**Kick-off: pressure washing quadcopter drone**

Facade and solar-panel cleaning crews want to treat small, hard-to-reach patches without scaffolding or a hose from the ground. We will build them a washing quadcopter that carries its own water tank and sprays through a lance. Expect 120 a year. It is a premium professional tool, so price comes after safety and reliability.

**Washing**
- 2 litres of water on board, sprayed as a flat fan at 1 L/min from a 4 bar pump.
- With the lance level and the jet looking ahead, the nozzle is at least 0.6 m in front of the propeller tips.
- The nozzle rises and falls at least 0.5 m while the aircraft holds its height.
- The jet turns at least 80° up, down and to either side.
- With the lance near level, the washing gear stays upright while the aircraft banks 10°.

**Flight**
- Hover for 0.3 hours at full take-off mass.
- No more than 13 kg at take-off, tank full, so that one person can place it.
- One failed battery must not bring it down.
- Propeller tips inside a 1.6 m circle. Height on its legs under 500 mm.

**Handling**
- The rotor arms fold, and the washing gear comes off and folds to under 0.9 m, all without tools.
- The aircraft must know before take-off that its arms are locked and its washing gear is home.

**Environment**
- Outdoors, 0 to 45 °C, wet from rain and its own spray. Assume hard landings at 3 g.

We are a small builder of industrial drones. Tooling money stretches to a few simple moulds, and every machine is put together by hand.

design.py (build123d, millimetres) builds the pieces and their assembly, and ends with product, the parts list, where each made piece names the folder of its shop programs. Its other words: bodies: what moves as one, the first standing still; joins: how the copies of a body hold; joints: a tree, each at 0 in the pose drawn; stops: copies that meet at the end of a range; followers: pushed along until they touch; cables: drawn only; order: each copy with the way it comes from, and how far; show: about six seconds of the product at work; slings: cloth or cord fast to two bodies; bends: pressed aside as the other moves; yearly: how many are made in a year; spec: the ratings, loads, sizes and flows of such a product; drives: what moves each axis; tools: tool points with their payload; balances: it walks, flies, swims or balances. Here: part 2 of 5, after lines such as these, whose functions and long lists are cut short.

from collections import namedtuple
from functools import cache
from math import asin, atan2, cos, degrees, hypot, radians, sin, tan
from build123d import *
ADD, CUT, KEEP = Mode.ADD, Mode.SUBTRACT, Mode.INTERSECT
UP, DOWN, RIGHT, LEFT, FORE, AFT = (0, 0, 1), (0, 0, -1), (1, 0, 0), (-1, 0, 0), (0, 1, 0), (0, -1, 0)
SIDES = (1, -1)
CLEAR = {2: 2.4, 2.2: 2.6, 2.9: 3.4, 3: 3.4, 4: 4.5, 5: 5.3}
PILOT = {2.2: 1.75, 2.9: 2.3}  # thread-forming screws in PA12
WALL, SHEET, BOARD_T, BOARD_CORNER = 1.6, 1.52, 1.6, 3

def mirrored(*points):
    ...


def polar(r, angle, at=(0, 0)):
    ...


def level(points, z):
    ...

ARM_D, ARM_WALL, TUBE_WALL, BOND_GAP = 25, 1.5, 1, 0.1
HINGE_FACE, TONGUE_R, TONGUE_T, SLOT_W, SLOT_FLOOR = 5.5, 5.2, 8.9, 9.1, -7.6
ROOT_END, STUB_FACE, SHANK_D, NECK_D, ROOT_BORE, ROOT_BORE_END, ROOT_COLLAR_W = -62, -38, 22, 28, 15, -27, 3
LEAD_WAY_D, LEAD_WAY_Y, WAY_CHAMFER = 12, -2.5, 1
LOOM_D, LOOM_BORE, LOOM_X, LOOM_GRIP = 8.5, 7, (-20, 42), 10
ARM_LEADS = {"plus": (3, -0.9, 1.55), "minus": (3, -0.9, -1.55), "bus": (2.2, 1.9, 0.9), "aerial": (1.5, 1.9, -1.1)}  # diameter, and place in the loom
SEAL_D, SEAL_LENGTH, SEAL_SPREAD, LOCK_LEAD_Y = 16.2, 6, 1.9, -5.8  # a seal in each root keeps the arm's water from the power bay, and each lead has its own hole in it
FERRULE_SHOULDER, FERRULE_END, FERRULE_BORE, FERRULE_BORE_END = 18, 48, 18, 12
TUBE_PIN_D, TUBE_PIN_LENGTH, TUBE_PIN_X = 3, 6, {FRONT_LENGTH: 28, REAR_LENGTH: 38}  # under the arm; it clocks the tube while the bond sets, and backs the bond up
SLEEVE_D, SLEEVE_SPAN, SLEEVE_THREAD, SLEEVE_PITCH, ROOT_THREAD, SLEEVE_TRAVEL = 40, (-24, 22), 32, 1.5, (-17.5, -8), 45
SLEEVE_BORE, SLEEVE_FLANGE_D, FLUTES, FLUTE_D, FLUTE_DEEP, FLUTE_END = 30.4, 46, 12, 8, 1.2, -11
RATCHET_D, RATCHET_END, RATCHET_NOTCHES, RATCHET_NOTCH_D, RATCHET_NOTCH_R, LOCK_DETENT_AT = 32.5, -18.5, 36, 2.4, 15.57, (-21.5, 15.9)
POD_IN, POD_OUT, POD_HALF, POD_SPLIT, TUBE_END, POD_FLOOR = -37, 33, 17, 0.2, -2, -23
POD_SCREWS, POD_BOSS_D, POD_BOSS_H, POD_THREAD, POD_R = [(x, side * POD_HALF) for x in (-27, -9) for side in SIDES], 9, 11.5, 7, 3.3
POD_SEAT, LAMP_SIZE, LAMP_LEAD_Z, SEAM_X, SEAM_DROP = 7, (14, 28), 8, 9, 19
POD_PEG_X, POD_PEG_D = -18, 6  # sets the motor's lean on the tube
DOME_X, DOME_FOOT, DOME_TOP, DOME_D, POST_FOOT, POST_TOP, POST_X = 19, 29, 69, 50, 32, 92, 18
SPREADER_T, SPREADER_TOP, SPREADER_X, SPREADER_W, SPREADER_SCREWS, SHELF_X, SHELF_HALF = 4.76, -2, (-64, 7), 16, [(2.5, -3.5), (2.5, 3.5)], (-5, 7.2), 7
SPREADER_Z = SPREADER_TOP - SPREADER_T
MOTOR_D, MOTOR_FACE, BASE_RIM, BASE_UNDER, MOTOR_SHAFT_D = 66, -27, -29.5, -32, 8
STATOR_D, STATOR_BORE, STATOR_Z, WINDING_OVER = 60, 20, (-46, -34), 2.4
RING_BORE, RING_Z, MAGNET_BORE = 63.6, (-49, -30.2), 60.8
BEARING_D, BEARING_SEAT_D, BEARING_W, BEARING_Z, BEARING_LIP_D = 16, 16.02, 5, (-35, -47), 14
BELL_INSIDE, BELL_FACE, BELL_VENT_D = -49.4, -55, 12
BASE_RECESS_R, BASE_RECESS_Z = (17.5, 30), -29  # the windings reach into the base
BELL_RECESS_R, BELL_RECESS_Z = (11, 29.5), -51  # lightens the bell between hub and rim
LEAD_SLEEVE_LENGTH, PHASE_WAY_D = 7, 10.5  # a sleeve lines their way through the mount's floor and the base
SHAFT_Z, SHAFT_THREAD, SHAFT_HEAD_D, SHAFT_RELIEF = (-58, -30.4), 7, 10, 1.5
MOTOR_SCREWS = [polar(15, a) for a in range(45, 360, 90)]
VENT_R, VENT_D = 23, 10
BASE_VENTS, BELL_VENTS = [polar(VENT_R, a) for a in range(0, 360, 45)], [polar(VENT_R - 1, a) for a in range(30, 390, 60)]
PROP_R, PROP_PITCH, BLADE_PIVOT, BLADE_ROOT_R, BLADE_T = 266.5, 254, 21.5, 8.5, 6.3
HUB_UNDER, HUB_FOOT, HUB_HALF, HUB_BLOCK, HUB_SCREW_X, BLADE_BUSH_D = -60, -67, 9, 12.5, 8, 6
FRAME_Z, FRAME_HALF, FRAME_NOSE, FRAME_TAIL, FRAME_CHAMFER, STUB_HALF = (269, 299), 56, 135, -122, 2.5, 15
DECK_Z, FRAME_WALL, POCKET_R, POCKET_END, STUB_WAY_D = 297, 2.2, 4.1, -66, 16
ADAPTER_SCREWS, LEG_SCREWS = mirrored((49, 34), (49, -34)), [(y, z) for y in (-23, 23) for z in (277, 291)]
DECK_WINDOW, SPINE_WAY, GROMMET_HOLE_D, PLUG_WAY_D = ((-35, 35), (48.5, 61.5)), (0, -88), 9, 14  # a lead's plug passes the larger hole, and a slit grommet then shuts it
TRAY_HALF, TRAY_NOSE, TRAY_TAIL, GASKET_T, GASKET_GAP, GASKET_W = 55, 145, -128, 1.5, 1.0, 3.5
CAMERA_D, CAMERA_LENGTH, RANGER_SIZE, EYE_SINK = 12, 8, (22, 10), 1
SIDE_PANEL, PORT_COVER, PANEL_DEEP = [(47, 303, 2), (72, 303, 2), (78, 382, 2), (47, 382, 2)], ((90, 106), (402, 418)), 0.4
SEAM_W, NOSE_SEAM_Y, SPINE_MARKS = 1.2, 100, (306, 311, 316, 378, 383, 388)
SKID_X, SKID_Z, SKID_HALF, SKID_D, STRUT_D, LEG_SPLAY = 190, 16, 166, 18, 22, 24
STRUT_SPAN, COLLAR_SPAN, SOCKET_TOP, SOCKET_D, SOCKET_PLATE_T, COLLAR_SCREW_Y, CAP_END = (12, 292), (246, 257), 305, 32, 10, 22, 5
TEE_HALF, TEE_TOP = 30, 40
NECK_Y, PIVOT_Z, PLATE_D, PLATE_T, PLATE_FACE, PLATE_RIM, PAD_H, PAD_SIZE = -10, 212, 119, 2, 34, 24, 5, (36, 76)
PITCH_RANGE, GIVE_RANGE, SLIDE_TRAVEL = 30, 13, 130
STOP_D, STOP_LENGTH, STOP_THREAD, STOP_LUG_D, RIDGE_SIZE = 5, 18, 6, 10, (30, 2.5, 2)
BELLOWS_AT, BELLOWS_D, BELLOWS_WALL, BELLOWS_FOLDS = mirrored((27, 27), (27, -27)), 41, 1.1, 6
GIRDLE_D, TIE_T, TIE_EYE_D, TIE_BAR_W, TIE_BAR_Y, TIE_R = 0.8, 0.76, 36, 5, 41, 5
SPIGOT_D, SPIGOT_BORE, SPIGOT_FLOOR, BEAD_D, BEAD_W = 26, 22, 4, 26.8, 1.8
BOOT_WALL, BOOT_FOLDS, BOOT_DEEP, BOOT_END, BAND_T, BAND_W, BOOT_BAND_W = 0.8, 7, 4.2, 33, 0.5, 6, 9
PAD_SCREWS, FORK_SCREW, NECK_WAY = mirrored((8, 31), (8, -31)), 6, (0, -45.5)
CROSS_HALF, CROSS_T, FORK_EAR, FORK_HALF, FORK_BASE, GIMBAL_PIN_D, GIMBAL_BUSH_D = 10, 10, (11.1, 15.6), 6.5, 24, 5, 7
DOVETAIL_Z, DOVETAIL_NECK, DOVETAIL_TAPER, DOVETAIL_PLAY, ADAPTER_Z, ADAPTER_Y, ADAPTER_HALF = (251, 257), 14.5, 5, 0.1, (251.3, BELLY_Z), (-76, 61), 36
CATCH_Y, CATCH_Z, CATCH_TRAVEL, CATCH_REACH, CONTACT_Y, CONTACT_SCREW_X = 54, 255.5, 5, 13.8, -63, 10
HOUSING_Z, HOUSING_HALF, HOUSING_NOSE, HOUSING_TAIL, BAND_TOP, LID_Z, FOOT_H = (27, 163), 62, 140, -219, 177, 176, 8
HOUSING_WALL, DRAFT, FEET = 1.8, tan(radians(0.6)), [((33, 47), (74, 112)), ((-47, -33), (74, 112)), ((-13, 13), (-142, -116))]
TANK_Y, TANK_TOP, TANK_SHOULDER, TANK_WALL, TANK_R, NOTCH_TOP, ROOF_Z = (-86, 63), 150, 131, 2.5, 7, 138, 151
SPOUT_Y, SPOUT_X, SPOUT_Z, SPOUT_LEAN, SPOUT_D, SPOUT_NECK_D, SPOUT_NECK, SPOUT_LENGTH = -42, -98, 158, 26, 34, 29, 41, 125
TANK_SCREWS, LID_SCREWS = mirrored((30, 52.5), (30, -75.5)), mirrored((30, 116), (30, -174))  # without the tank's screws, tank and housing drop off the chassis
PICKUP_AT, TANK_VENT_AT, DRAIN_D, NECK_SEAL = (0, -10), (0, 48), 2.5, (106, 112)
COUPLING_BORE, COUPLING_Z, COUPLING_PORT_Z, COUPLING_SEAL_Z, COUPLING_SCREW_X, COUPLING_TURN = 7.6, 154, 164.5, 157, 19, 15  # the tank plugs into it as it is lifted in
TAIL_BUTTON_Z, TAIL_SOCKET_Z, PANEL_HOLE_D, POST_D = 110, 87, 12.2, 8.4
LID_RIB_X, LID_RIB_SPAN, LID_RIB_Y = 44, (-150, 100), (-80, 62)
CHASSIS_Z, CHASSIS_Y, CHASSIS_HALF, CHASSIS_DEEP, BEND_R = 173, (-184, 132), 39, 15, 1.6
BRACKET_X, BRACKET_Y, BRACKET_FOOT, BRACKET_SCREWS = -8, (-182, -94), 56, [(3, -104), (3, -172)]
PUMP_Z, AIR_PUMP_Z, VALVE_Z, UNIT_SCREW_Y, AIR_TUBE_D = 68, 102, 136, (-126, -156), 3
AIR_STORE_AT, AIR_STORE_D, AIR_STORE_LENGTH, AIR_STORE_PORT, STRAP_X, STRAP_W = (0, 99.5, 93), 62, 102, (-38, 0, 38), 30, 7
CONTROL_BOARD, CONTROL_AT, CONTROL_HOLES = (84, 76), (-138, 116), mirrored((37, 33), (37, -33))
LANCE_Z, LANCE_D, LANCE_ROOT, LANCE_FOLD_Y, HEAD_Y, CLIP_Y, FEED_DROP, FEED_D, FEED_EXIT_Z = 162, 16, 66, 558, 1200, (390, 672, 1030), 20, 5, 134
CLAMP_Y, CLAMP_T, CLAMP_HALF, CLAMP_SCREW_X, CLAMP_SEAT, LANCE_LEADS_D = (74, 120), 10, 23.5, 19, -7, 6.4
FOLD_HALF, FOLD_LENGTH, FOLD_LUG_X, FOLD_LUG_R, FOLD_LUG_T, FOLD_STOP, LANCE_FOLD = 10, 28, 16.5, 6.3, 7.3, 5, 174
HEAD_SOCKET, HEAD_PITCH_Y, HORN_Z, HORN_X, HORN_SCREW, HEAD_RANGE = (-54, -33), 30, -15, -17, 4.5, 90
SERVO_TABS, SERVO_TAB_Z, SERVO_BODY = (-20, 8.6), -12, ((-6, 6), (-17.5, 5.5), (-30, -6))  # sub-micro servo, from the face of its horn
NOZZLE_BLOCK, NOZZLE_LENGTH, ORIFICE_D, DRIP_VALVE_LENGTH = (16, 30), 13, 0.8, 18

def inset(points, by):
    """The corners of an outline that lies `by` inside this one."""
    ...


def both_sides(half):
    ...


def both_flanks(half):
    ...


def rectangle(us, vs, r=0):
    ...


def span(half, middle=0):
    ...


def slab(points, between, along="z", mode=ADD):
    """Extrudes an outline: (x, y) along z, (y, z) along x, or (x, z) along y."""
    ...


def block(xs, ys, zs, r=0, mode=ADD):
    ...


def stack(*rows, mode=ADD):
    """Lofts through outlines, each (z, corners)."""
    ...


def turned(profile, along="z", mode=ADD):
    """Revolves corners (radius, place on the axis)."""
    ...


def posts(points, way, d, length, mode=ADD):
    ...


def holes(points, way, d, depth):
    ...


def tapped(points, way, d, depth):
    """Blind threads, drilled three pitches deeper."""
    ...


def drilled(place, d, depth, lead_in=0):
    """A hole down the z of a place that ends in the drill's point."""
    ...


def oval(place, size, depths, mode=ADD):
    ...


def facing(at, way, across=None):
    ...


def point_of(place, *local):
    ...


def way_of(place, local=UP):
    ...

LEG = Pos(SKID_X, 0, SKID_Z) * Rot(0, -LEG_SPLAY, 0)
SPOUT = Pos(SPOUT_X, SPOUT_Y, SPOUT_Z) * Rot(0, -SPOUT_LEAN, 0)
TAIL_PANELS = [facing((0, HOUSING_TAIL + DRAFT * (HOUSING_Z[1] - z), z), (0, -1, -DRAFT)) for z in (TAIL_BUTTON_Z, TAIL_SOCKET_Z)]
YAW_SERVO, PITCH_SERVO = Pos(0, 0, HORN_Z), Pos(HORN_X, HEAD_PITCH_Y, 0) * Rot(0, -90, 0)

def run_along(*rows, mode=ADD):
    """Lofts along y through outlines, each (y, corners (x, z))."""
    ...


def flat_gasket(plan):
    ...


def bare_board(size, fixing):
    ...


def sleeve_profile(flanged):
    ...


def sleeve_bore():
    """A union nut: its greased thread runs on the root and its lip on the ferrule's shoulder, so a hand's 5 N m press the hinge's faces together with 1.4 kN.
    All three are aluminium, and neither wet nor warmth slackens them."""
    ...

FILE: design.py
FLUTE_AT = [polar(SLEEVE_D / 2 - FLUTE_DEEP + FLUTE_D / 2, k * 360 / FLUTES) for k in range(FLUTES)]


def lock_sleeve(flanged):
    with BuildPart() as sleeve:
        turned(sleeve_profile(flanged) + sleeve_bore())
        holes(level(FLUTE_AT, FLUTE_END), UP, FLUTE_D, 40)
        holes([(*polar(RATCHET_NOTCH_R, k * 360 / RATCHET_NOTCHES), SLEEVE_SPAN[0]) for k in range(RATCHET_NOTCHES)], UP, RATCHET_NOTCH_D, RATCHET_END - SLEEVE_SPAN[0])
    return sleeve.part


@cache
def make_front_lock_sleeve():
    return lock_sleeve(True)


@cache
def make_rear_lock_sleeve():
    return lock_sleeve(False)


POD_PLAN = both_flanks([(POD_IN, POD_HALF, 1.5), (20, POD_HALF, 12), (POD_OUT, 11, 4)])
POD_UNDERSIDE, POD_CORNER_X = [(POD_IN, -15), (-31, -16, 4), (-19, MOTOR_FACE, 3)], -32
POD_POCKET = both_flanks([(-16, 14, POD_R), (20, 14, 9), (POD_OUT - 2.2, 9.5, POD_R)])  # water runs past the shelf, and out by the motor's leads


def pod_seam(side):
    """The split between mount and cover: level along the clamp, then slanting down to the outer end."""
    return [(x, z + side * POD_SPLIT) for x, z in ((POD_OUT, -SEAM_DROP), (SEAM_X, 0), (POD_IN, 0))]


def tube_seat():
    holes([(POD_IN - 1, 0, 0)], RIGHT, ARM_D, TUBE_END - POD_IN + 1)


def pod_clamp(side):
    """The tube's seat, and on one side of the split the bosses of the four screws that draw the pod shut on it."""
    posts(level(POD_SCREWS, side * POD_SPLIT), (0, 0, side), POD_BOSS_D, POD_BOSS_H)
    tube_seat()


def boss_blends(zs):
    """What the cutter leaves between the bosses and the flanks."""
    turn = asin(POD_R / (POD_BOSS_D / 2 + POD_R))
    reach, rise = POD_R / tan(turn), POD_BOSS_D / 2 * sin(turn)
    for x, y in POD_SCREWS:
        block(span(reach, x), sorted((y, y + rise * y / POD_HALF)), zs)
        holes([(u, y + POD_R * y / POD_HALF, zs[0]) for u in span(reach, x)], UP, 2 * POD_R, zs[1] - zs[0])


@cache
def make_motor_mount():
    with BuildPart() as mount:
        slab(POD_PLAN, (MOTOR_FACE, 0))
        slab([*POD_UNDERSIDE, (POD_OUT, MOTOR_FACE), *pod_seam(-1)], span(20), "y", KEEP)
        boss_blends((-POD_SPLIT - POD_BOSS_H, -POD_SPLIT))
        for side in SIDES:
            slab([(side * 7, -17), (side * 20, -4), (side * 20, -17)], (POD_IN, POD_CORNER_X), "x", CUT)
        pod_clamp(-1)
        slab(POD_POCKET, (POD_FLOOR, 0), mode=CUT)
        block(SHELF_X, span(SHELF_HALF), (POD_FLOOR, SPREADER_Z), 1)
        tube_seat()
        tapped(level(SPREADER_SCREWS, SPREADER_Z), DOWN, 3, POD_THREAD)
        holes(level(MOTOR_SCREWS, MOTOR_FACE), UP, CLEAR[3], 5)
        holes([(0, 0, MOTOR_FACE)], UP, 11, 1.5)
        holes([(VENT_R, 0, MOTOR_FACE)], UP, PHASE_WAY_D, 5)
        tapped(level(POD_SCREWS, -POD_SPLIT), DOWN, 3, POD_THREAD)
    return mount.part


def column_plan(inner, outer, half):
    return both_flanks([(inner, half, 3), (outer - 7, half, 6), (outer, half - 4, 3)])


def pod_hood():
    """What both antenna covers share: the clamp's upper half and the foot of the column."""
    slab(POD_PLAN, (-SEAM_DROP, 15.5))
    slab(both_sides([(8, 15.5, 4), (POD_HALF + 0.1, 7, 6), (POD_HALF + 0.1, -SEAM_DROP)]), (POD_IN, POD_OUT), "x", KEEP)
    slab([(POD_IN, 20), (POD_OUT, 20), *pod_seam(1)], span(20), "y", KEEP)


def pod_hood_inside(top):
    pod_clamp(1)
    posts([(POD_PEG_X, 0, ARM_D / 2 - 1.5)], UP, POD_PEG_D - 0.2, 2.5)
    block((TUBE_END, 10), span(9), (0, 11), mode=CUT)
    slab(column_plan(9, POD_OUT - 5.2, 12.4), (-SEAM_DROP, top), mode=CUT)
    holes(level(POD_SCREWS, POD_SEAT), UP, 6.2, 12)
    holes(level(POD_SCREWS, 0), UP, CLEAR[3], POD_SEAT)
    slab(rectangle(span(LAMP_SIZE[0] / 2 + 0.1), span(LAMP_SIZE[1] / 2 + 0.1), 3), span(3.5, POD_OUT), "x", CUT)
    holes([(POD_OUT, 0, LAMP_LEAD_Z)], LEFT, 5, 9)


@cache
def make_front_antenna_cover():
    hip, foot, tip = column_plan(6, POD_OUT - 0.2, 14), column_plan(9, 30, 13), column_plan(POST_X - 7, POST_X + 7, 11)
    with BuildPart() as cover:
        pod_hood()
        stack((POD_SPLIT, column_plan(3, POD_OUT - 0.2, 15)), (24, hip), (POST_FOOT, foot), (POST_FOOT + SEAM_W / 2, inset(foot, PANEL_DEEP)), (POST_FOOT + SEAM_W, foot),
              (POST_TOP - 1.5, tip), (POST_TOP, column_plan(POST_X - 6, POST_X + 6.5, 10)))
        pod_hood_inside(24)
        stack((20, inset(foot, WALL)), (POST_FOOT + SEAM_W, inset(foot, WALL)), (POST_TOP - 2, inset(tip, WALL)), mode=CUT)
        slab([(POST_X - 8, POST_FOOT), (POST_X - 4, POST_FOOT), (POST_X - 4, POST_TOP - 6), (POST_X - 6, POST_TOP - 6)], span(1.5), "y")  # carries the antenna
    return cover.part


@cache
def make_rear_antenna_cover():
    with BuildPart() as cover:
        pod_hood()
        stack((POD_SPLIT, column_plan(3, POD_OUT - 0.2, 15)), (DOME_FOOT - 2, column_plan(6, POD_OUT - 0.2, 14)))
        posts([(DOME_X, 0, DOME_FOOT - 2.5)], UP, DOME_D, 2.5)
        posts([(DOME_X, 0, DOME_FOOT)], UP, DOME_D - 4.4, 3)
        holes([(DOME_X, 0, DOME_FOOT)], UP, DOME_D - 7.6, 3)
        pod_hood_inside(DOME_FOOT - 2.5)
        holes([(DOME_X - 2, 0, DOME_FOOT)], DOWN, 9, 4)
    return cover.part


@cache
def make_antenna_dome():
    r, high = DOME_D / 2, DOME_TOP - DOME_FOOT
    with BuildPart() as dome:
        turned([(r, 0), (r, 4), (r - 0.8, 5), (r - 4.5, high, 3), (0, high), (0, high - 1.4), (r - 5.8, high - 1.4, 1.6), (r - 2.1, 4), (r - 2.1, 0)])
    return dome.part


@cache
def make_heat_spreader():  # screwed on the mount's shelf with heat paste
    with BuildPart() as spreader:
        block(SPREADER_X, span(SPREADER_W / 2), (0, SPREADER_T), 2)
        holes(level(SPREADER_SCREWS, 0), UP, CLEAR[3], SPREADER_T)
    return spreader.part


# Motors and propellers

def base_profile():
    r, seat = MOTOR_D / 2, STATOR_BORE / 2 - 0.02
    return [(r - 0.8, MOTOR_FACE), (r, MOTOR_FACE - 0.8), (r, BASE_RIM), (RING_BORE / 2 - 0.6, BASE_RIM), (RING_BORE / 2 - 0.6, BASE_UNDER), (11.5, BASE_UNDER),
            (11.5, STATOR_Z[1]), (seat, STATOR_Z[1]), (seat, BEARING_Z[1] + 0.4), (seat - 0.4, BEARING_Z[1])]


def base_bore():
    r, shoulder = BEARING_SEAT_D / 2, BEARING_Z[0] + BEARING_W
    return [(r + 0.3, BEARING_Z[1]), (r, BEARING_Z[1] + 0.3), (r, shoulder), (BEARING_LIP_D / 2, shoulder), (BEARING_LIP_D / 2, MOTOR_FACE)]


@cache
def make_motor_base():
    with BuildPart() as base:
        turned(base_profile() + base_bore())
        turned(rectangle(BASE_RECESS_R, (BASE_UNDER, BASE_RECESS_Z)), mode=CUT)
        holes(level(BASE_VENTS, MOTOR_FACE), DOWN, VENT_D, 5)
        holes(level(MOTOR_SCREWS, MOTOR_FACE), DOWN, 3, 5)
    return base.part


def bell_profile():
    r, spigot = MOTOR_D / 2, RING_BORE / 2 - 0.03
    return [(5.1, BEARING_Z[1]), (5.1, BELL_INSIDE), (spigot - 1.5, BELL_INSIDE), (spigot - 1.5, RING_Z[0] + 1.6), (spigot - 0.3, RING_Z[0] + 1.6), (spigot, RING_Z[0] + 1.3), (spigot, RING_Z[0]),
            (r, RING_Z[0]), (r, RING_Z[0] - 1.6), (r - 4, BELL_FACE + 2), (14, BELL_FACE + 2), (13, BELL_FACE)]


BELL_BORE = MOTOR_SHAFT_D - 0.02


@cache
def make_motor_bell():
    with BuildPart() as bell:
        turned(bell_profile() + [(BELL_BORE / 2, BELL_FACE), (BELL_BORE / 2, BEARING_Z[1])])
        turned(rectangle(BELL_RECESS_R, (BELL_RECESS_Z, BELL_INSIDE)), mode=CUT)
        holes(level(BELL_VENTS, BELL_FACE), UP, BELL_VENT_D, 7)
        holes(mirrored((HUB_SCREW_X, 0, BELL_FACE)), UP, 3, 7)
    return bell.part


def shaft_profile():
    """The screw in its end draws bell, inner rings and spacer against the head, which also centres the propeller."""
    r, head, (low, high) = MOTOR_SHAFT_D / 2, (SHAFT_HEAD_D - 0.05) / 2, SHAFT_Z
    relief = [(r - 0.2, BELL_FACE), (r - 0.2, BELL_FACE + SHAFT_RELIEF), (r, BELL_FACE + SHAFT_RELIEF)]
    return [(head - 0.5, low), (head, low + 0.5), (head, BELL_FACE), *relief, (r, high - 0.4), (r - 0.4, high)]


@cache
def make_motor_shaft():
    with BuildPart() as shaft:
        turned([(0, SHAFT_Z[0]), *shaft_profile(), (0, SHAFT_Z[1])])
        tapped([(0, 0, SHAFT_Z[1])], DOWN, 3, SHAFT_THREAD)
    return shaft.part


SPACER_LENGTH = BEARING_Z[0] - BEARING_Z[1] - BEARING_W
SPACER_SIZE, SHAFT_SPACER_SIZE = (BEARING_D - 0.1, BEARING_LIP_D, SPACER_LENGTH), (10.4, MOTOR_SHAFT_D + 0.1, SPACER_LENGTH)


@cache
def make_bearing_spacer():
    return ring(*SPACER_SIZE)


@cache
def make_shaft_spacer():
    return ring(*SHAFT_SPACER_SIZE)


HUB_PLAN = rectangle(span(BLADE_PIVOT + HUB_HALF), span(HUB_HALF), HUB_HALF)
HUB_SCREWS, BLADE_SCREWS = mirrored((HUB_SCREW_X, 0)), mirrored((BLADE_PIVOT, 0))


@cache
def make_propeller_hub():
    with BuildPart() as hub:
        slab(HUB_PLAN, (HUB_UNDER, BELL_FACE))
        block(span(HUB_BLOCK), span(HUB_HALF), (HUB_FOOT, HUB_UNDER))
        holes([(0, 0, HUB_FOOT)], UP, SHAFT_HEAD_D, 12)
        holes(level(HUB_SCREWS, HUB_FOOT), UP, CLEAR[3], 12)
        holes(level(BLADE_SCREWS, HUB_UNDER), UP, 3, 5)
    return hub.part


@cache
def make_hub_plate():
    with BuildPart() as plate:
        slab(HUB_PLAN, (0, SHEET))
        holes(level(HUB_SCREWS + BLADE_SCREWS, 0), UP, CLEAR[3], SHEET)
    return plate.part


# Legs

@cache
def make_leg_socket():
    foot, axis = COLLAR_SPAN[1], way_of(LEG)
    with BuildPart() as socket:
        posts([point_of(LEG, 0, 0, foot)], axis, SOCKET_D, SOCKET_TOP - foot)
        slab([(FRAME_HALF, FRAME_Z[0] + 2), point_of(LEG, 0, 0, foot + 8)[::2], point_of(LEG, 0, 0, SOCKET_TOP)[::2], (FRAME_HALF, FRAME_Z[1] - 2)], span(SOCKET_D / 2 - 1.5), "y")
        oval(LEG * Rot(0, 0, 90), (2 * COLLAR_SCREW_Y + 10, 11), (foot, foot + 9))
        slab(rectangle(span(29), (FRAME_Z[0] + 2.5, FRAME_Z[1] - 2.5), 4), (FRAME_HALF, FRAME_HALF + SOCKET_PLATE_T), "x")
        block((FRAME_HALF, 150), span(40), (200, FRAME_Z[1] + 0.5), mode=KEEP)
        holes([point_of(LEG, 0, 0, foot)], axis, STRUT_D + 0.3, STRUT_SPAN[1] - foot + 0.5)
        holes([point_of(LEG, 0, y, foot) for y in span(COLLAR_SCREW_Y)], axis, 5, 9)
        holes([(FRAME_HALF, y, z) for y, z in LEG_SCREWS], RIGHT, CLEAR[4], SOCKET_PLATE_T)
    return socket.part


@cache
def make_leg_collar():
    high = COLLAR_SPAN[1] - COLLAR_SPAN[0]
    with BuildPart() as collar:
        turned([(0, -4), (STRUT_D / 2 + 1.5, -4), (SOCKET_D / 2 - 1, 0), (SOCKET_D / 2 - 1, high), (0, high)])
        oval(Rot(0, 0, 90), (2 * COLLAR_SCREW_Y + 12, 12), (0, high))
        holes([(0, 0, -4)], UP, STRUT_D + 2 * BOND_GAP, high + 4)
        holes([(0, y, 0) for y in span(COLLAR_SCREW_Y)], UP, CLEAR[4], high)
        holes([(0, y, 0) for y in span(COLLAR_SCREW_Y)], UP, 7.6, 4)
    return collar.part


@cache
def make_skid_tee():
    r, neck = SKID_D / 2 + 2.5, STRUT_D / 2 + 3
    with BuildPart() as tee:
        turned([(0, -TEE_HALF), (r - 1, -TEE_HALF), (r, 10 - TEE_HALF), (r, TEE_HALF - 10), (r - 1, TEE_HALF), (0, TEE_HALF)], "y")
        turned([(0, 0), (r - 0.5, 0), (neck, STRUT_SPAN[0] - 2), (neck, TEE_TOP - 8), (neck - 1.5, TEE_TOP), (0, TEE_TOP)])
        slab(both_sides([(neck - 3, TEE_TOP - 4), (neck + 2, r + 3, 14), (TEE_HALF - 2, r - 3), (TEE_HALF - 2, 0)]), span(4), "x")
        holes([(0, -TEE_HALF, 0)], FORE, SKID_D + 2 * BOND_GAP, 2 * TEE_HALF)
        holes([(0, 0, STRUT_SPAN[0])], UP, STRUT_D + 2 * BOND_GAP, TEE_TOP)
    return tee.part


CAP_GRIP_D = SKID_D - 0.3
CAP_ROWS = [(0, 11.5, 2.5), (2, 13.5, 2.5), (6, 13.3, 2.4), (14, 10.6, 0), (21, 10.3, 0), (22, 11, 0), (25, 11, 0), (26, 10.2, 0)]  # from the tip: place, radius, drop of the centre

def skid_cap_outside():
    return Solid.make_loft([Wire.make_circle(r, Plane((-drop, 0, z))) for z, r, drop in CAP_ROWS], ruled=True)


@cache
def make_skid_cap():
    with BuildPart() as cap:
        add(skid_cap_outside())
        holes([(0, 0, CAP_END)], UP, CAP_GRIP_D, 22)
    return cap.part


# Slide and gimbal

SLIDE_Y, SLIDE_LIP, SLIDE_CHAMFER = (NECK_Y - PAD_SIZE[1] / 2, ADAPTER_Y[1] + 4), (20, 3), 3


def dovetail(play, y):
    """A 60 degree dovetail that widens forward like a wedge: the module is lifted into it 45 short of home, where it can no longer cock."""
    low, high = DOVETAIL_Z[0], DOVETAIL_Z[1] + 3 * play
    neck = DOVETAIL_NECK + play + max(y - SLIDE_Y[0], 0) * tan(radians(DOVETAIL_TAPER))
    return both_sides([(neck + (high - low) / tan(radians(60)), high), (neck, low)])


ADAPTER_WAY, ADAPTER_FOOT_D, ADAPTER_ARM_Z, CATCH_THREAD = (0, ADAPTER_Y[0] + 6), 7, 256, 8.5
ADAPTER_PLAN = both_sides([
    (ADAPTER_HALF, ADAPTER_Y[1], 2), (ADAPTER_HALF, 42, 4.1), (53.5, 38.5, 4), (53.5, 29.5, 4), (30, 26, 4.1), (25, -26, 4.1), (53.5, -29.5, 4), (53.5, -38.5, 4), (23, -42, 4.1), (23, ADAPTER_Y[0], 4),
    (PLUG_WAY_D / 2, ADAPTER_Y[0]), (PLUG_WAY_D / 2, ADAPTER_WAY[1] + PLUG_WAY_D / 2, PLUG_WAY_D / 2)])
SOCKET_SCREWS, ADAPTER_WINDOW = mirrored((CONTACT_SCREW_X, ADAPTER_Y[0] + 6)), rectangle(span(11), span(20), 6)
CATCHES = [facing((side * ADAPTER_HALF, CATCH_Y, CATCH_Z), (side, 0, 0), FORE) for side in SIDES]


@cache
def make_belly_adapter():
    low, high = ADAPTER_Z
    with BuildPart() as adapter:
        slab(ADAPTER_PLAN, ADAPTER_Z)
        for side in SIDES:
            block(sorted((side * ADAPTER_HALF, side * 60)), span(50), (low, ADAPTER_ARM_Z), mode=CUT)
        posts(level(ADAPTER_SCREWS, high), UP, ADAPTER_FOOT_D, FRAME_Z[0] - high)
        run_along(*[(y, dovetail(DOVETAIL_PLAY, y)) for y in (ADAPTER_Y[0], *SLIDE_Y)], mode=CUT)
        holes(level(ADAPTER_SCREWS, low), UP, CLEAR[3], 20)
        holes(level(SOCKET_SCREWS, low), UP, 2, 10)
        slab(ADAPTER_WINDOW, ADAPTER_Z, mode=CUT)
        for catch in CATCHES:
            holes([catch.position], way_of(catch, DOWN), 6, CATCH_THREAD)
            drilled(catch, 5.2, CATCH_REACH + 2)
    return adapter.part


FORK_SCREWS = mirrored((FORK_SCREW, 0))
SLIDE_SEAT, NOTCH_FLOOR, NOTCH_W, HEAD_ROOM = DOVETAIL_Z[1] - 2.6, CATCH_Z - 1.8, 4, {3: 6.2, 4: 8.2}
NOTCH_X, SLIDE_WINDOWS = ADAPTER_HALF - CATCH_REACH - 0.5, [rectangle(span(half), ys, 6) for half, ys in ((9, (-34, -18)), (9, (-2, 14)), (14, (28, 52)))]
NECK_SCREWS, SLIDE_FORK_SCREWS = ([(x, y + NECK_Y) for x, y in points] for points in (PAD_SCREWS, FORK_SCREWS))


@cache
def make_slide_plate():
    """Its flanks push the pins of both catches back. The lip lands on the adapter's nose, and each pin drops 3.8 into a square notch that clears it by 0.5 either way."""
    (low, high), (tail, nose) = DOVETAIL_Z, SLIDE_Y
    with BuildPart() as plate:
        run_along(*[(y, dovetail(0, y)) for y in SLIDE_Y])
        block(span(SLIDE_LIP[0]), (ADAPTER_Y[1], nose), (high, high + SLIDE_LIP[1]))
        slab([(tail, high - SLIDE_CHAMFER), (tail + SLIDE_CHAMFER, high), (tail, high)], span(20), "x", CUT)
        for points, d in ((NECK_SCREWS, 3), (SLIDE_FORK_SCREWS, 4)):
            holes(level(points, low), UP, CLEAR[d], 6)
            holes(level(points, SLIDE_SEAT), UP, HEAD_ROOM[d], 3)
        for side in SIDES:
            oval(Pos(side * (NOTCH_X + 5), CATCH_Y, 0), (10 + NOTCH_W, NOTCH_W), (NOTCH_FLOOR, high), CUT)
        for window in SLIDE_WINDOWS:
            slab(window, DOVETAIL_Z, mode=CUT)
    return plate.part


PLUG_SCREWS = mirrored((CONTACT_SCREW_X, CONTACT_Y - NECK_Y + 4))
PLATE_INSIDE, PAD_TOP, FORK_SEAT = PLATE_FACE - PLATE_T, PLATE_FACE + PAD_H, PLATE_FACE + PAD_H - 2.6

# Four posts on each plate meet tip to tip. They allow less give the more the lance is pitched, which keeps the housing's tail 15 clear of the rear propellers
STOP_X, STOP_Y = ((PLATE_RIM - STOP_LENGTH) / tan(radians(angle / 2)) - STOP_D / 2 for angle in (GIVE_RANGE, PITCH_RANGE))
STOP_AT = mirrored((STOP_X, STOP_Y), (STOP_X, -STOP_Y))


def plate_pocket():
    """Inside the rim, round a lug for each post."""
    r = PLATE_D / 2 - WALL
    with BuildSketch(Plane.XY.offset(PLATE_RIM)) as pocket:
        Circle(r)
        with Locations(*[polar(1, degrees(atan2(y, x)), (x, y)) for x, y in STOP_AT]):
            Circle(STOP_LUG_D / 2, mode=CUT)
        fillet([v for v in pocket.vertices() if hypot(v.X, v.Y) > r - 0.01 and abs(v.Y) > 1], POCKET_R)
    return pocket.sketch


def gimbal_plate(fork_turn):
    """From the gimbal's centre, as the upper one lies: a disc with a rim for the boot, a pad, holes for the bellows' caps and the lead, and two ridges that keep the fork from turning."""
    length, width, high = RIDGE_SIZE
    posts([(0, 0, PLATE_RIM)], UP, PLATE_D, PLATE_FACE - PLATE_RIM)
    extrude(plate_pocket(), PLATE_INSIDE - PLATE_RIM, mode=CUT)
    tapped(level(STOP_AT, PLATE_RIM), UP, 3, STOP_THREAD)
    add([Rot(0, 0, fork_turn + turn) * Solid.make_box(length, width, high, Plane((-length / 2, FORK_HALF + 0.04, PLATE_INSIDE - high))) for turn in (0, 180)])
    block(span(PAD_SIZE[0] / 2 - 3), span(PAD_SIZE[1] / 2), (PLATE_FACE, PAD_TOP), 5)
    holes(level(BELLOWS_AT, PLATE_INSIDE), UP, CLEAR[5], PLATE_T)
    holes(level([NECK_WAY], PLATE_INSIDE), UP, PLUG_WAY_D, PLATE_T)


@cache
def make_upper_gimbal_plate():
    with BuildPart() as plate:
        gimbal_plate(0)
        holes(level(PAD_SCREWS, PLATE_INSIDE), UP, 3, 7)
        holes(level(FORK_SCREWS, PLATE_INSIDE), UP, CLEAR[4], 7)
        holes(level(PLUG_SCREWS, PLATE_INSIDE), UP, 2, 7)
    return plate.part


LOWER_FORK_SCREWS, BOOT_LIP_D = [(y, x) for x, y in FORK_SCREWS], 123


@cache
def make_lower_gimbal_plate():
    with BuildPart() as plate:
        posts([(0, 0, BOOT_END)], UP, BOOT_LIP_D, PLATE_FACE - BOOT_END)
        gimbal_plate(90)
        holes(level(PAD_SCREWS, PLATE_INSIDE), UP, CLEAR[3], 7)
        holes(level(LOWER_FORK_SCREWS, PLATE_INSIDE), UP, CLEAR[4], 7)
        holes(level(LOWER_FORK_SCREWS, FORK_SEAT), UP, HEAD_ROOM[4], PAD_H)
    return plate.part


@cache
def make_gimbal_fork():
    inner, outer = FORK_EAR
    with BuildPart() as fork:
        slab(both_sides([(outer, PLATE_INSIDE), (outer, -FORK_HALF), (inner, -FORK_HALF), (inner, FORK_BASE, 3.3)]), span(FORK_HALF), "y")
        slab(both_sides([(FORK_HALF, PLATE_INSIDE), (FORK_HALF, -FORK_HALF, FORK_HALF)]), span(outer), "x", KEEP)
        holes([(-outer, 0, 0)], RIGHT, GIMBAL_BUSH_D, 2 * outer)
        holes(level(FORK_SCREWS, PLATE_INSIDE), DOWN, 4, 10)
    return fork.part


CROSS_BORE = 6
CROSS_PLAN = both_sides([(5, CROSS_HALF), (CROSS_HALF, 5), (CROSS_HALF, -5), (5, -CROSS_HALF)])


@cache
def make_gimbal_cross():
    with BuildPart() as cross:
        slab(CROSS_PLAN, span(CROSS_T / 2))
        holes([(0, 0, -CROSS_T / 2)], UP, CROSS_BORE, CROSS_T)
        for way in (RIGHT, FORE):
            holes([Vector(way) * -CROSS_HALF], way, 4, 2 * CROSS_HALF)
    return cross.part


FOLDED_LENGTH = 2 * (PLATE_RIM - 0.5)


def folded_wall(cuff_r, depth, wall, folds, end):
    """Outer and inner line of a bellows between two cuffs, each from bottom to top."""
    pitch, lines = FOLDED_LENGTH / folds, []
    for r, lean in ((cuff_r + wall, 0.38 * wall), (cuff_r, -0.38 * wall)):
        line = [(r, -end)]
        for k in range(folds):
            z, foot, crest = (k + 0.5 - folds / 2) * pitch, 0.39 * pitch + lean, 0.11 * pitch + lean
            line += [(r, z - foot), (r + depth, z - crest), (r + depth, z + crest), (r, z + foot)]
        lines.append(line + [(r, end)])
    return lines


BELLOWS_LINES = folded_wall(SPIGOT_D / 2, (BELLOWS_D - SPIGOT_D) / 2 - BELLOWS_WALL, BELLOWS_WALL, BELLOWS_FOLDS, PLATE_INSIDE)
BOOT_LINES = folded_wall(PLATE_D / 2, BOOT_DEEP, BOOT_WALL, BOOT_FOLDS, BOOT_END)
GIRDLE_BORE, GIRDLE_Z = SPIGOT_D + 2 * BELLOWS_WALL, [side * k * FOLDED_LENGTH / BELLOWS_FOLDS for side in SIDES for k in range(1, BELLOWS_FOLDS // 2)]


@cache
def make_air_bellows():  # 90 Shore A
    with BuildPart() as bellows:
        turned(BELLOWS_LINES[0] + BELLOWS_LINES[1][::-1])
    return bellows.part


@cache
def make_bellows_tie():  # it floats on the bellows, and its cross bars lie outboard of the neck's lead
    across = 2 * BELLOWS_AT[0][0]
    with BuildPart() as tie:
        with BuildSketch() as plan:
            Rectangle(across + TIE_BAR_W, 2 * TIE_BAR_Y + TIE_BAR_W)
            Rectangle(across - TIE_BAR_W, 2 * TIE_BAR_Y - TIE_BAR_W, mode=CUT)
            with Locations(*BELLOWS_AT):
                Circle(TIE_EYE_D / 2)
            fillet(plan.edges().filter_by(GeomType.LINE).vertices(), TIE_R)
        extrude(amount=TIE_T)
        holes(level(BELLOWS_AT, 0), UP, GIRDLE_BORE, TIE_T)
    return tie.part


SPIGOT_H = PLATE_INSIDE - PLATE_RIM


def cap_profile():
    r, bead = SPIGOT_D / 2, BEAD_D / 2
    return [(r, 0), (r, SPIGOT_H - BEAD_W), (bead, SPIGOT_H - BEAD_W), (bead, SPIGOT_H - 1), (bead - 1, SPIGOT_H)]


@cache
def make_bellows_cap():  # a bellows is crimped on its two caps on the bench, and then screwed between the plates
    with BuildPart() as cap:
        turned([(0, 0), *cap_profile(), (0, SPIGOT_H)])
        holes([(0, 0, SPIGOT_FLOOR)], UP, SPIGOT_BORE, SPIGOT_H)
        holes([(0, 0, 0)], UP, 5, SPIGOT_FLOOR)
    return cap.part


@cache
def make_neck_boot():
    with BuildPart() as boot:
        turned(BOOT_LINES[0] + BOOT_LINES[1][::-1])
    return boot.part


# Housing and tank

def housing_plan(less=0):
    return both_sides([(54 - less, HOUSING_NOSE - less, 20), (HOUSING_HALF, TANK_Y[1] + 12, 100), (HOUSING_HALF, TANK_Y[0] - 30, 180), (46.5 - less, CHASSIS_Y[0], 50), (22 - less / 2, HOUSING_TAIL, 16)])


def bay_ends(z, wall):
    """The gap that the tank stands in, at a height."""
    gap = 1 + wall + DRAFT * (ROOF_Z - z)
    return TANK_Y[0] - gap, TANK_Y[1] + gap


@cache
def housing_body(wall):
    """The housing's outside, or with a wall the room in it."""
    bottom, top = HOUSING_Z
    edge, roof = bottom + 5 + wall / 2, NOTCH_TOP + wall
    low = inset(housing_plan(4), wall + DRAFT * (top - edge))
    with BuildPart() as body:
        stack((bottom + wall, inset(low, 3.5 - 0.4 * wall)), (edge, low), (top, inset(housing_plan(), wall)))
        slab([(-143, bottom - 5 + 1.15 * wall), (HOUSING_TAIL - 5, 65 + 1.15 * wall), (HOUSING_TAIL - 5, bottom - 5)], span(80), "x", CUT)
        for xs, ys in FEET:
            stack((bottom - FOOT_H + wall, inset(rectangle(xs, ys, 4), 1.5 + 0.8 * wall)), (bottom + wall + 0.5, inset(rectangle(xs, ys, 4), 0.8 * wall)))
        (rear, front), (rear_top, front_top) = bay_ends(0, wall), bay_ends(roof, wall)
        slab([(rear, 0), (front, 0), (front_top, roof, 7 + wall), (rear_top, roof, 7 + wall)], span(80), "x", CUT)
        stack(*[(z, rectangle(span(x), bay_ends(z, wall))) for z, x in ((125, 60 + 2 * wall), (NOTCH_TOP, 59.5 + 2 * wall), (ROOF_Z + wall, 52 + wall / 2))], mode=CUT)
    return body.part


@cache
def housing_moulding():
    with BuildPart() as housing:
        add(housing_body(0))
        add(housing_body(HOUSING_WALL), mode=CUT)
        add([Solid.make_cone(POST_D / 2 + 0.3, POST_D / 2, CHASSIS_Z - SHEET - ROOF_Z - 1, Plane(p)) for p in level(TANK_SCREWS, ROOF_Z + 1)])
        add([Solid.make_cone(CLEAR[4] / 2, CLEAR[4] / 2 + 0.25, 25, Plane(p)) for p in level(TANK_SCREWS, ROOF_Z - 1)], mode=CUT)
        holes(level([PICKUP_AT, TANK_VENT_AT], ROOF_Z), UP, 19, 2)
        slab(both_sides([(LANCE_D / 2 + 0.7, LANCE_Z + 4), (LANCE_D / 2 + 0.25, LANCE_Z - LANCE_D / 2 - 0.3, LANCE_D / 2)]), span(4, HOUSING_NOSE), "y", CUT)
    return housing.part


DRAINS = [(sum(xs) / 2, sum(ys) / 2, HOUSING_Z[0] - FOOT_H) for xs, ys in FEET]


@cache
def make_housing():
    with BuildPart() as housing:
        add(housing_moulding())
        holes(DRAINS, UP, DRAIN_D, HOUSING_WALL)
        holes([(0, HOUSING_NOSE, FEED_EXIT_Z)], AFT, GROMMET_HOLE_D, 6)
        for panel in TAIL_PANELS:
            holes([point_of(panel, 0, 0, 1)], way_of(panel, DOWN), PANEL_HOLE_D, 4)
    return housing.part


@cache
def make_rim_band():
    seam, plan = HOUSING_Z[1], housing_plan()
    with BuildPart() as band:
        stack((seam, inset(plan, -0.5)), (BAND_TOP - 1.5, inset(plan, -0.5)), (BAND_TOP, inset(plan, 0.4)))
        slab(inset(plan, HOUSING_WALL + 0.4), (seam - 3, seam))
        slab(inset(plan, HOUSING_WALL + 1.7), (seam - 3, seam + 2), mode=CUT)
        slab(inset(plan, 1.3), (seam + 2, LID_Z - 3), mode=CUT)
        slab(inset(plan, GASKET_W + 2.5), (seam, BAND_TOP), mode=CUT)
        slab(inset(plan, 1.6), (LID_Z - GASKET_GAP, BAND_TOP), mode=CUT)
        holes([(0, HOUSING_NOSE + 1, LANCE_Z)], AFT, LANCE_D + 0.6, 8)
    return band.part


LID_PLAN = inset(housing_plan(), 1.9)
AIR_PORTS = [(x, y + NECK_Y) for x, y in BELLOWS_AT]
MODULE_WAY = (NECK_WAY[0], NECK_WAY[1] + NECK_Y)


@cache
def make_lid_gasket():
    return flat_gasket(inset(housing_plan(), 1.5))


@cache
def make_neck_gasket():
    return ring(*NECK_SEAL[::-1], GASKET_T)


NECK_SEAL_Z = PIVOT_Z - PLATE_FACE - GASKET_GAP


@cache
def make_housing_lid():
    with BuildPart() as lid:
        slab(LID_PLAN, (LID_Z, LID_Z + WALL))
        for ys in ((-188, -84), (66, 128)):
            slab([(ys[0], LID_Z + 1), (ys[0] + 8, LID_Z + 4, 3), (ys[1] - 8, LID_Z + 4, 3), (ys[1], LID_Z + 1)], span(24), "x")
            slab([(ys[0] + 2, LID_Z), (ys[0] + 8.4, LID_Z + 2.4, 1.4), (ys[1] - 8.4, LID_Z + 2.4, 1.4), (ys[1] - 2, LID_Z)], span(24 - WALL), "x", CUT)
        for side in SIDES:
            block(span(WALL / 2, side * LID_RIB_X), LID_RIB_SPAN, (LID_Z - 5, LID_Z))
        for y in LID_RIB_Y:
            block(span(LID_RIB_X), span(WALL / 2, y), (CHASSIS_Z + 0.6, LID_Z))
        block(span(PAD_SIZE[0] / 2 - 2.5), span(PAD_SIZE[1] / 2 + 0.5, NECK_Y), span(3, LID_Z), 5, CUT)
        add(Pos(0, NECK_Y, NECK_SEAL_Z) * ring(NECK_SEAL[1] + 1, NECK_SEAL[0] - 1, GASKET_GAP), mode=CUT)
        holes(level(AIR_PORTS, LID_Z), UP, 13, WALL)
        block(span(PLUG_WAY_D / 2), (MODULE_WAY[1] - 6.5, NECK_Y), span(3, LID_Z), 3, CUT)
        posts(level(LID_SCREWS + TANK_SCREWS, CHASSIS_Z), UP, POST_D, LID_Z - CHASSIS_Z)
        holes(level(TANK_SCREWS, CHASSIS_Z), UP, CLEAR[4], 6)
        holes(level(LID_SCREWS, CHASSIS_Z), UP, CLEAR[3], 6)
    return lid.part


def tank_body(wall):
    section = both_sides([(50, TANK_TOP), (HOUSING_HALF, TANK_SHOULDER), (HOUSING_HALF, HOUSING_Z[0])])
    spout = SPOUT_D / 2 - wall
    with BuildPart() as filler:
        turned([(0, -SPOUT_NECK - wall), (spout, -SPOUT_NECK - wall, 3.5 - wall), (spout, -SPOUT_LENGTH), (0, -SPOUT_LENGTH)])
    with BuildPart() as body:
        slab(inset(section, wall), (TANK_Y[0] + wall, TANK_Y[1] - wall), "y")
        fillet(body.edges(), TANK_R - wall)
        add(SPOUT * filler.part)
        fillet(body.edges().filter_by(GeomType.ELLIPSE), 3 + wall)
    return body.part


FILLER_D, FILLER_AT, RIVET_NUT_D, PICKUP_D = 22, point_of(SPOUT, 0, 0, -SPOUT_NECK), 6, 12


@cache
def make_tank():
    with BuildPart() as tank:
        add(tank_body(0))
        add(tank_body(TANK_WALL), mode=CUT)
        holes([FILLER_AT], way_of(SPOUT, DOWN), FILLER_D, TANK_WALL + 1)
        holes(level(TANK_SCREWS, TANK_TOP), DOWN, RIVET_NUT_D, TANK_WALL + 1)
        holes(level([PICKUP_AT, TANK_VENT_AT], TANK_TOP), DOWN, PICKUP_D, TANK_WALL + 1)
    return tank.part


CLAMP_SCREWS = mirrored(*[(CLAMP_SCREW_X, y) for y in CLAMP_Y])
CLINCH_D, COUPLING_SCREWS = 4.2, mirrored((COUPLING_SCREW_X, PICKUP_AT[1]))
STRAP_SCREWS = mirrored((STRAP_X, AIR_STORE_AT[1]))
CHASSIS_HOLES = [(TANK_SCREWS, CLEAR[4]), (BRACKET_SCREWS + STRAP_SCREWS, CLEAR[3]), (NECK_SCREWS + LID_SCREWS + CLAMP_SCREWS + COUPLING_SCREWS, CLINCH_D), (AIR_PORTS, 9.5), ([MODULE_WAY], PLUG_WAY_D), ([(0, -138)], 40)]


@cache
def make_chassis():
    section = both_sides([(CHASSIS_HALF, CHASSIS_Z, BEND_R + SHEET), (CHASSIS_HALF, CHASSIS_Z - CHASSIS_DEEP), (CHASSIS_HALF - SHEET, CHASSIS_Z - CHASSIS_DEEP), (CHASSIS_HALF - SHEET, CHASSIS_Z - SHEET, BEND_R)])
    with BuildPart() as chassis:
        slab(section, CHASSIS_Y, "y")
        for points, d in CHASSIS_HOLES:
            holes(level(points, CHASSIS_Z), DOWN, d, SHEET)
    return chassis.part


@cache
def make_air_strap():  # hangs the air receiver from the chassis
    r, top = AIR_STORE_D / 2 + BOND_GAP, CHASSIS_Z - SHEET - AIR_STORE_AT[2]
    with BuildPart() as strap:
        slab(both_sides([(4, top), (4, top - 12), (2, top - 16), (2, r + 8, 12), (12, r - 2)]), span(STRAP_W / 2), "x")
        posts([(-STRAP_W / 2, 0, 0)], RIGHT, 2 * (r + WALL), STRAP_W)
        holes([(-STRAP_W / 2, 0, 0)], RIGHT, 2 * r, STRAP_W)
        holes([(0, 0, top)], DOWN, PILOT[2.9], 9.5)
    return strap.part


BRACKET_LIP = 11
UNIT_SCREWS = [(y, z) for z in (PUMP_Z, AIR_PUMP_Z, VALVE_Z) for y in UNIT_SCREW_Y]
CONTROL_POSTS = [(CONTROL_AT[0] + u, CONTROL_AT[1] + v) for u, v in CONTROL_HOLES]
BRACKET_HOLES = [(UNIT_SCREWS, CLEAR[3]), (CONTROL_POSTS, CLINCH_D), ([(y, 119) for y in (-112, -141, -170)] + [(-141, 85)], 16)]


@cache
def make_pump_bracket():
    top, x = CHASSIS_Z - SHEET, BRACKET_X
    with BuildPart() as bracket:
        slab([(x - SHEET, BRACKET_FOOT), (x - SHEET, top, BEND_R + SHEET), (BRACKET_LIP, top), (BRACKET_LIP, top - SHEET), (x, top - SHEET, BEND_R), (x, BRACKET_FOOT)], BRACKET_Y, "y")
        holes(level(BRACKET_SCREWS, top), DOWN, CLINCH_D, SHEET)
        for points, d in BRACKET_HOLES:
            holes([(x, y, z) for y, z in points], LEFT, d, SHEET)
    return bracket.part


@cache
def make_control_board():
    return bare_board(CONTROL_BOARD, CONTROL_HOLES)


# Lance and head

CLAMP_TOP, CLAMP_SLIT = CHASSIS_Z - SHEET - LANCE_Z, 3.3
CLAMP_PLAN = both_sides([(CLAMP_HALF, CLAMP_TOP, 1), (CLAMP_HALF, CLAMP_SEAT, 1), (13, CLAMP_SEAT, 6), (6, -11, 6)])


@cache
def make_lance_clamp():
    with BuildPart() as clamp:
        slab(CLAMP_PLAN, span(CLAMP_T / 2))
        holes([(0, 0, -CLAMP_T / 2)], UP, LANCE_D, CLAMP_T)
        block((0, CLAMP_HALF), span(CLAMP_SLIT / 2), span(CLAMP_T / 2), mode=CUT)
        holes(mirrored((CLAMP_SCREW_X, CLAMP_TOP, 0)), AFT, CLEAR[3], CLAMP_TOP - CLAMP_SEAT)
    return clamp.part


FOLD_PIN, FOLD_LATCH, FOLD_WAY_D, FOLD_CHAMFER, FOLD_RELIEF_D, THUMB_HOLE_D, THUMB_LENGTH = (FOLD_LUG_X, 0), (-FOLD_LUG_X, 0), 9, 2.5, 4.2, 5.2, 15


def fold_half():
    """A socket for one length of the lance, with two lugs in its upper half; the other half lies upside down."""
    block(span(FOLD_HALF), (-FOLD_LENGTH, 0), span(FOLD_HALF))
    slab(both_sides([(FOLD_HALF - FOLD_CHAMFER, FOLD_HALF), (FOLD_HALF, FOLD_HALF - FOLD_CHAMFER), (FOLD_HALF, FOLD_CHAMFER - FOLD_HALF), (FOLD_HALF - FOLD_CHAMFER, -FOLD_HALF)]), span(40), "y", KEEP)
    heel = polar(8, -90 + 180 - LANCE_FOLD, polar(FOLD_LUG_X - FOLD_HALF, 180 - LANCE_FOLD, FOLD_PIN))
    near, far, r = FOLD_LUG_X - FOLD_LUG_R, FOLD_LUG_X + FOLD_LUG_R, FOLD_LUG_R
    slab([(near, 0), (near, r, r), (far, r, r), (far, -2), heel, (FOLD_HALF, -18), (0, -18), (0, 0)], (0, FOLD_LUG_T))
    slab([(-near, 0), (-near, r, r), (-far, r, r), (-far, -7, 6), (-FOLD_HALF, -18), (0, -18), (0, 0)], (0, FOLD_LUG_T))
    holes(mirrored((near - FOLD_RELIEF_D / 3, FOLD_RELIEF_D / 3, 0)), UP, FOLD_RELIEF_D, FOLD_HALF)
    holes([(0, -FOLD_LENGTH, 0)], FORE, LANCE_D + 2 * BOND_GAP, FOLD_LENGTH - FOLD_STOP)
    holes([(0, 0, 0)], AFT, FOLD_WAY_D, FOLD_STOP)


@cache
def make_inner_fold_half():
    with BuildPart() as half:
        fold_half()
        holes(level([FOLD_PIN], 0), UP, GIMBAL_PIN_D, FOLD_LUG_T)
        holes(level([FOLD_LATCH], 0), UP, THUMB_HOLE_D, FOLD_LUG_T)
    return half.part


@cache
def make_outer_fold_half():
    with BuildPart() as half:
        fold_half()
        holes(level([FOLD_PIN], 0), UP, 4, FOLD_LUG_T)
        holes(level([FOLD_LATCH], 0), UP, 5, FOLD_LUG_T)
    return half.part


@cache
def make_tube_clip():
    with BuildPart() as clip:
        posts([(0, 0, -3)], UP, LANCE_D + 3.2, 6)
        posts([(0, -FEED_DROP, -3)], UP, FEED_D + 3.6, 6)
        block(span(2), (-FEED_DROP, 0), span(3))
        holes([(0, 0, -3)], UP, LANCE_D + 2 * BOND_GAP, 6)
        holes([(0, -FEED_DROP, -3)], UP, FEED_D + 0.5, 6)
    return clip.part


def servo_seat(place):
    """Room for a servo's case and tabs, and pilots for its two screws."""
    xs, ys, zs = SERVO_BODY
    add(place * Solid.make_box(xs[1] - xs[0] + 0.6, ys[1] - ys[0] + 0.6, -zs[0] + 0.4, Plane((xs[0] - 0.3, ys[0] - 0.3, zs[0] - 0.4))), mode=CUT)
    add(place * Solid.make_box(xs[1] - xs[0] + 0.6, SERVO_TABS[1] - SERVO_TABS[0] + 5.6, -SERVO_TAB_Z, Plane((xs[0] - 0.3, SERVO_TABS[0] - 2.8, SERVO_TAB_Z))), mode=CUT)
    holes([point_of(place, 0, y, SERVO_TAB_Z) for y in SERVO_TABS], way_of(place, DOWN), PILOT[2.2], 7)


FEED_EYE = (13.5, -14, -36)


@cache
def make_head_bracket():
    rear, front = HEAD_SOCKET
    seat = HORN_Z + SERVO_TAB_Z
    with BuildPart() as bracket:
        turned([(0, rear), (9.5, rear), (11, rear + 3), (11, front + 2), (0, front + 2)], "y")
        slab([(rear + 8, -6), (front + 2, -6), (front + 2, -20, 2), (-24, -20), (-24, seat), (15, seat), (15, -47.5, 10), (-25, -47.5, 9), (rear + 12, -26, 10)], span(9), "x")
        posts([(FEED_EYE[0], FEED_EYE[1] - 3, FEED_EYE[2])], FORE, FEED_D + 6, 6)
        holes([(FEED_EYE[0], FEED_EYE[1] - 3, FEED_EYE[2])], FORE, FEED_D + 2, 6)
        holes([(0, rear, 0)], FORE, LANCE_D + 2 * BOND_GAP, front - rear - 5)
        slab([(front - 7, 4), (front + 0.5, 4), (front + 0.5, -25), (-24, -35), (-17, -35), (-17, -43), (-26, -43), (front - 7, -25)], span(3.5), "x", CUT)
        holes([(0, front + 3, 0)], AFT, 7, 6)
        servo_seat(YAW_SERVO)
    return bracket.part


HEAD_RANGER, EAR_X = facing((-27, 20, 19.5), FORE, UP), (-33.5, HORN_X + 2.5)  # in an ear of the yoke, beside all that the nozzle sweeps


@cache
def make_head_yoke():
    nose, brow, top, flank = HEAD_PITCH_Y + 14.5, HEAD_RANGER.position.Y, 32, EAR_X[1]
    with BuildPart() as yoke:
        slab([(-19, HORN_Z, 2), (-19, top, 3), (brow, top, 1.5), (brow, 11.5), (nose, 11.5, 11), (nose, -11.5, 11), (brow, -11.5), (brow - 4, HORN_Z)], (flank, 19), "x")
        slab([(brow, 7, 1.5), (brow, top, 1.5), (0, top, 3), (0, 15, 2), (10, 7, 2)], EAR_X, "x")
        servo_seat(PITCH_SERVO)
        block((flank + WALL, 19 - WALL), (WALL - 19, 5), (HORN_Z + 2, top - WALL), 2, CUT)
        block((flank + WALL, 19 - WALL), (0, brow - WALL), (8.5, top - WALL), 2, CUT)
        holes([(x, 0, top) for x in span(HORN_SCREW)], DOWN, 4.6, 3)
        holes([(x, 0, HORN_Z) for x in span(HORN_SCREW)], UP, CLEAR[2], 2)
        slab([(-20, -3), (4, -3, 3), (4, 3, 3), (-20, 3)], span(20), "x", CUT)  # the leads run in on the yaw axis at every angle
        holes([(9, 0, 0)], FORE, 6, 14)
        oval(HEAD_RANGER, (RANGER_SIZE[0] + 0.2, RANGER_SIZE[1] + 0.2), (-EYE_SINK - CAMERA_LENGTH, 1), CUT)
        block((HEAD_RANGER.position.X - 3, flank + 4), (2, 9.5), span(3, HEAD_RANGER.position.Z), 2, CUT)
        oval(HEAD_RANGER, (6, 6), (-13, 0), CUT)
    return yoke.part


INLET_Y, NOZZLE_THREAD, NOZZLE_SEAT_DEEP, NOZZLE_ARM_HALF, NOZZLE_ARM_END = 20.5, 8, 7, 6.5, 7
NOZZLE_FACE, NOZZLE_BORE, INLET_THREAD, NOZZLE_SEAL_T = NOZZLE_BLOCK[1] + 2, 3, 4, 1


@cache
def make_nozzle_arm():
    """From the pitch axis: an arm on the servo's horn, and the block in which the water turns to the nozzle."""
    back, front = NOZZLE_BLOCK[0], NOZZLE_FACE
    with BuildPart() as arm:
        slab([(HORN_X - 3, -8), (HORN_X, -8), (HORN_X, back, 2.1), (NOZZLE_ARM_END, back), (NOZZLE_ARM_END, front, 1), (HORN_X - 3, front, 8)], span(NOZZLE_ARM_HALF))
        holes([(HORN_X, y, 0) for y in span(HORN_SCREW)], LEFT, CLEAR[2], 3)
        holes([(0, front, 0)], AFT, NOZZLE_THREAD, NOZZLE_SEAT_DEEP)
        holes([(0, front, 0)], AFT, NOZZLE_THREAD - 1, NOZZLE_SEAT_DEEP + 3)
        holes([(0, front, 0)], AFT, NOZZLE_BORE, front + 1 - INLET_Y)
        holes([(NOZZLE_ARM_END, INLET_Y, 0)], LEFT, 5, INLET_THREAD)
        holes([(NOZZLE_ARM_END, INLET_Y, 0)], LEFT, 4.2, NOZZLE_ARM_END)
    return arm.part


# Bought parts, modelled simply

@cache
def ring(outer, bore, length):
    with BuildPart() as part:
        turned(rectangle((bore / 2, outer / 2), (0, length)))
    return part.part


def key_socket(across, top, deep):
    slab([polar(across / 2 / cos(radians(30)), a) for a in range(0, 360, 60)], (top - deep, top), mode=CUT)


@cache
def screw(standard, d, length):
    head, high, key = {"ISO4762": {2: (3.8, 2, 1.5), 3: (5.5, 3, 2.5), 4: (7, 4, 3)}, "ISO7380": {3: (5.7, 1.65, 2), 4: (7.6, 2.2, 2.5), 5: (9.5, 2.75, 3)}, "TAPPING": {2.2: (4.2, 1.8, 1.4), 2.9: (5.5, 2.4, 1.8)}}[standard][d]
    top = {"ISO4762": [(head / 2, high - 0.3), (head / 2 - 0.3, high)], "ISO7380": [(head / 2, 0.3), (head * 0.4, high * 0.65), (head / 4, high)], "TAPPING": [(head / 2, high * 0.6), (head / 3, high)]}[standard]
    with BuildPart() as part:
        turned([(0, -length), (d / 2 - 0.3, -length), (d / 2, 0.3 - length), (d / 2, 0), (head / 2, 0), *top, (0, high)])
        key_socket(key, high, high / 2)
    return part.part


@cache
def shoulder_screw(length):
    """M4 with a shoulder of 5; the origin is the shoulder's end."""
    r = GIMBAL_PIN_D / 2 - 0.02
    with BuildPart() as part:
        turned([(0, -6), (2, -6), (2, 0), (r, 0), (r, length), (4.5, length), (4.5, length + 3), (0, length + 3)])
        key_socket(2.5, length + 3, 2)
    return part.part


@cache
def flanged_bush(bore, outer, length, flange):
    """z = 0 is the underside of its flange."""
    with BuildPart() as part:
        turned([(bore / 2 + 0.01, flange - length), (outer / 2, flange - length), (outer / 2, 0), (outer / 2 + 2, 0), (outer / 2 + 2, flange), (bore / 2 + 0.01, flange)])
    return part.part

@cache
def arm_tube(length):
    """As it lies in the pod."""
    with BuildPart() as part:
        turned(rectangle((ARM_D / 2 - ARM_WALL, ARM_D / 2), (FERRULE_SHOULDER - length, TUBE_END)), "x")
        holes([(POD_PEG_X, 0, 0)], UP, POD_PEG_D, ARM_D)
        holes([(TUBE_PIN_X[length] - length, 0, 0)], DOWN, TUBE_PIN_D + BOND_GAP, ARM_D)
    return part.part


@cache
def arm_seal():
    """Along x from the root's inner end."""
    with BuildPart() as part:
        turned([(0, 0), (SEAL_D / 2, 0), (SEAL_D / 2, SEAL_LENGTH - 1.5), (ROOT_BORE / 2 - 0.4, SEAL_LENGTH), (0, SEAL_LENGTH)], "x")
        for d, y, z in ARM_LEADS.values():
            holes([(0, SEAL_SPREAD * y, SEAL_SPREAD * z)], RIGHT, d, SEAL_LENGTH)
        holes([(0, LOCK_LEAD_Y, 0)], RIGHT, 1, SEAL_LENGTH)
    return part.part


@cache
def loom_bush():
    bore, length = LOOM_D / 2 + 0.25, FERRULE_BORE_END - HINGE_FACE
    with BuildPart() as part:
        turned([(bore, 0, 1.3), (LEAD_WAY_D / 2 + 0.03, 0), (LEAD_WAY_D / 2 + 0.03, length), (bore, length, 1)])
    return part.part
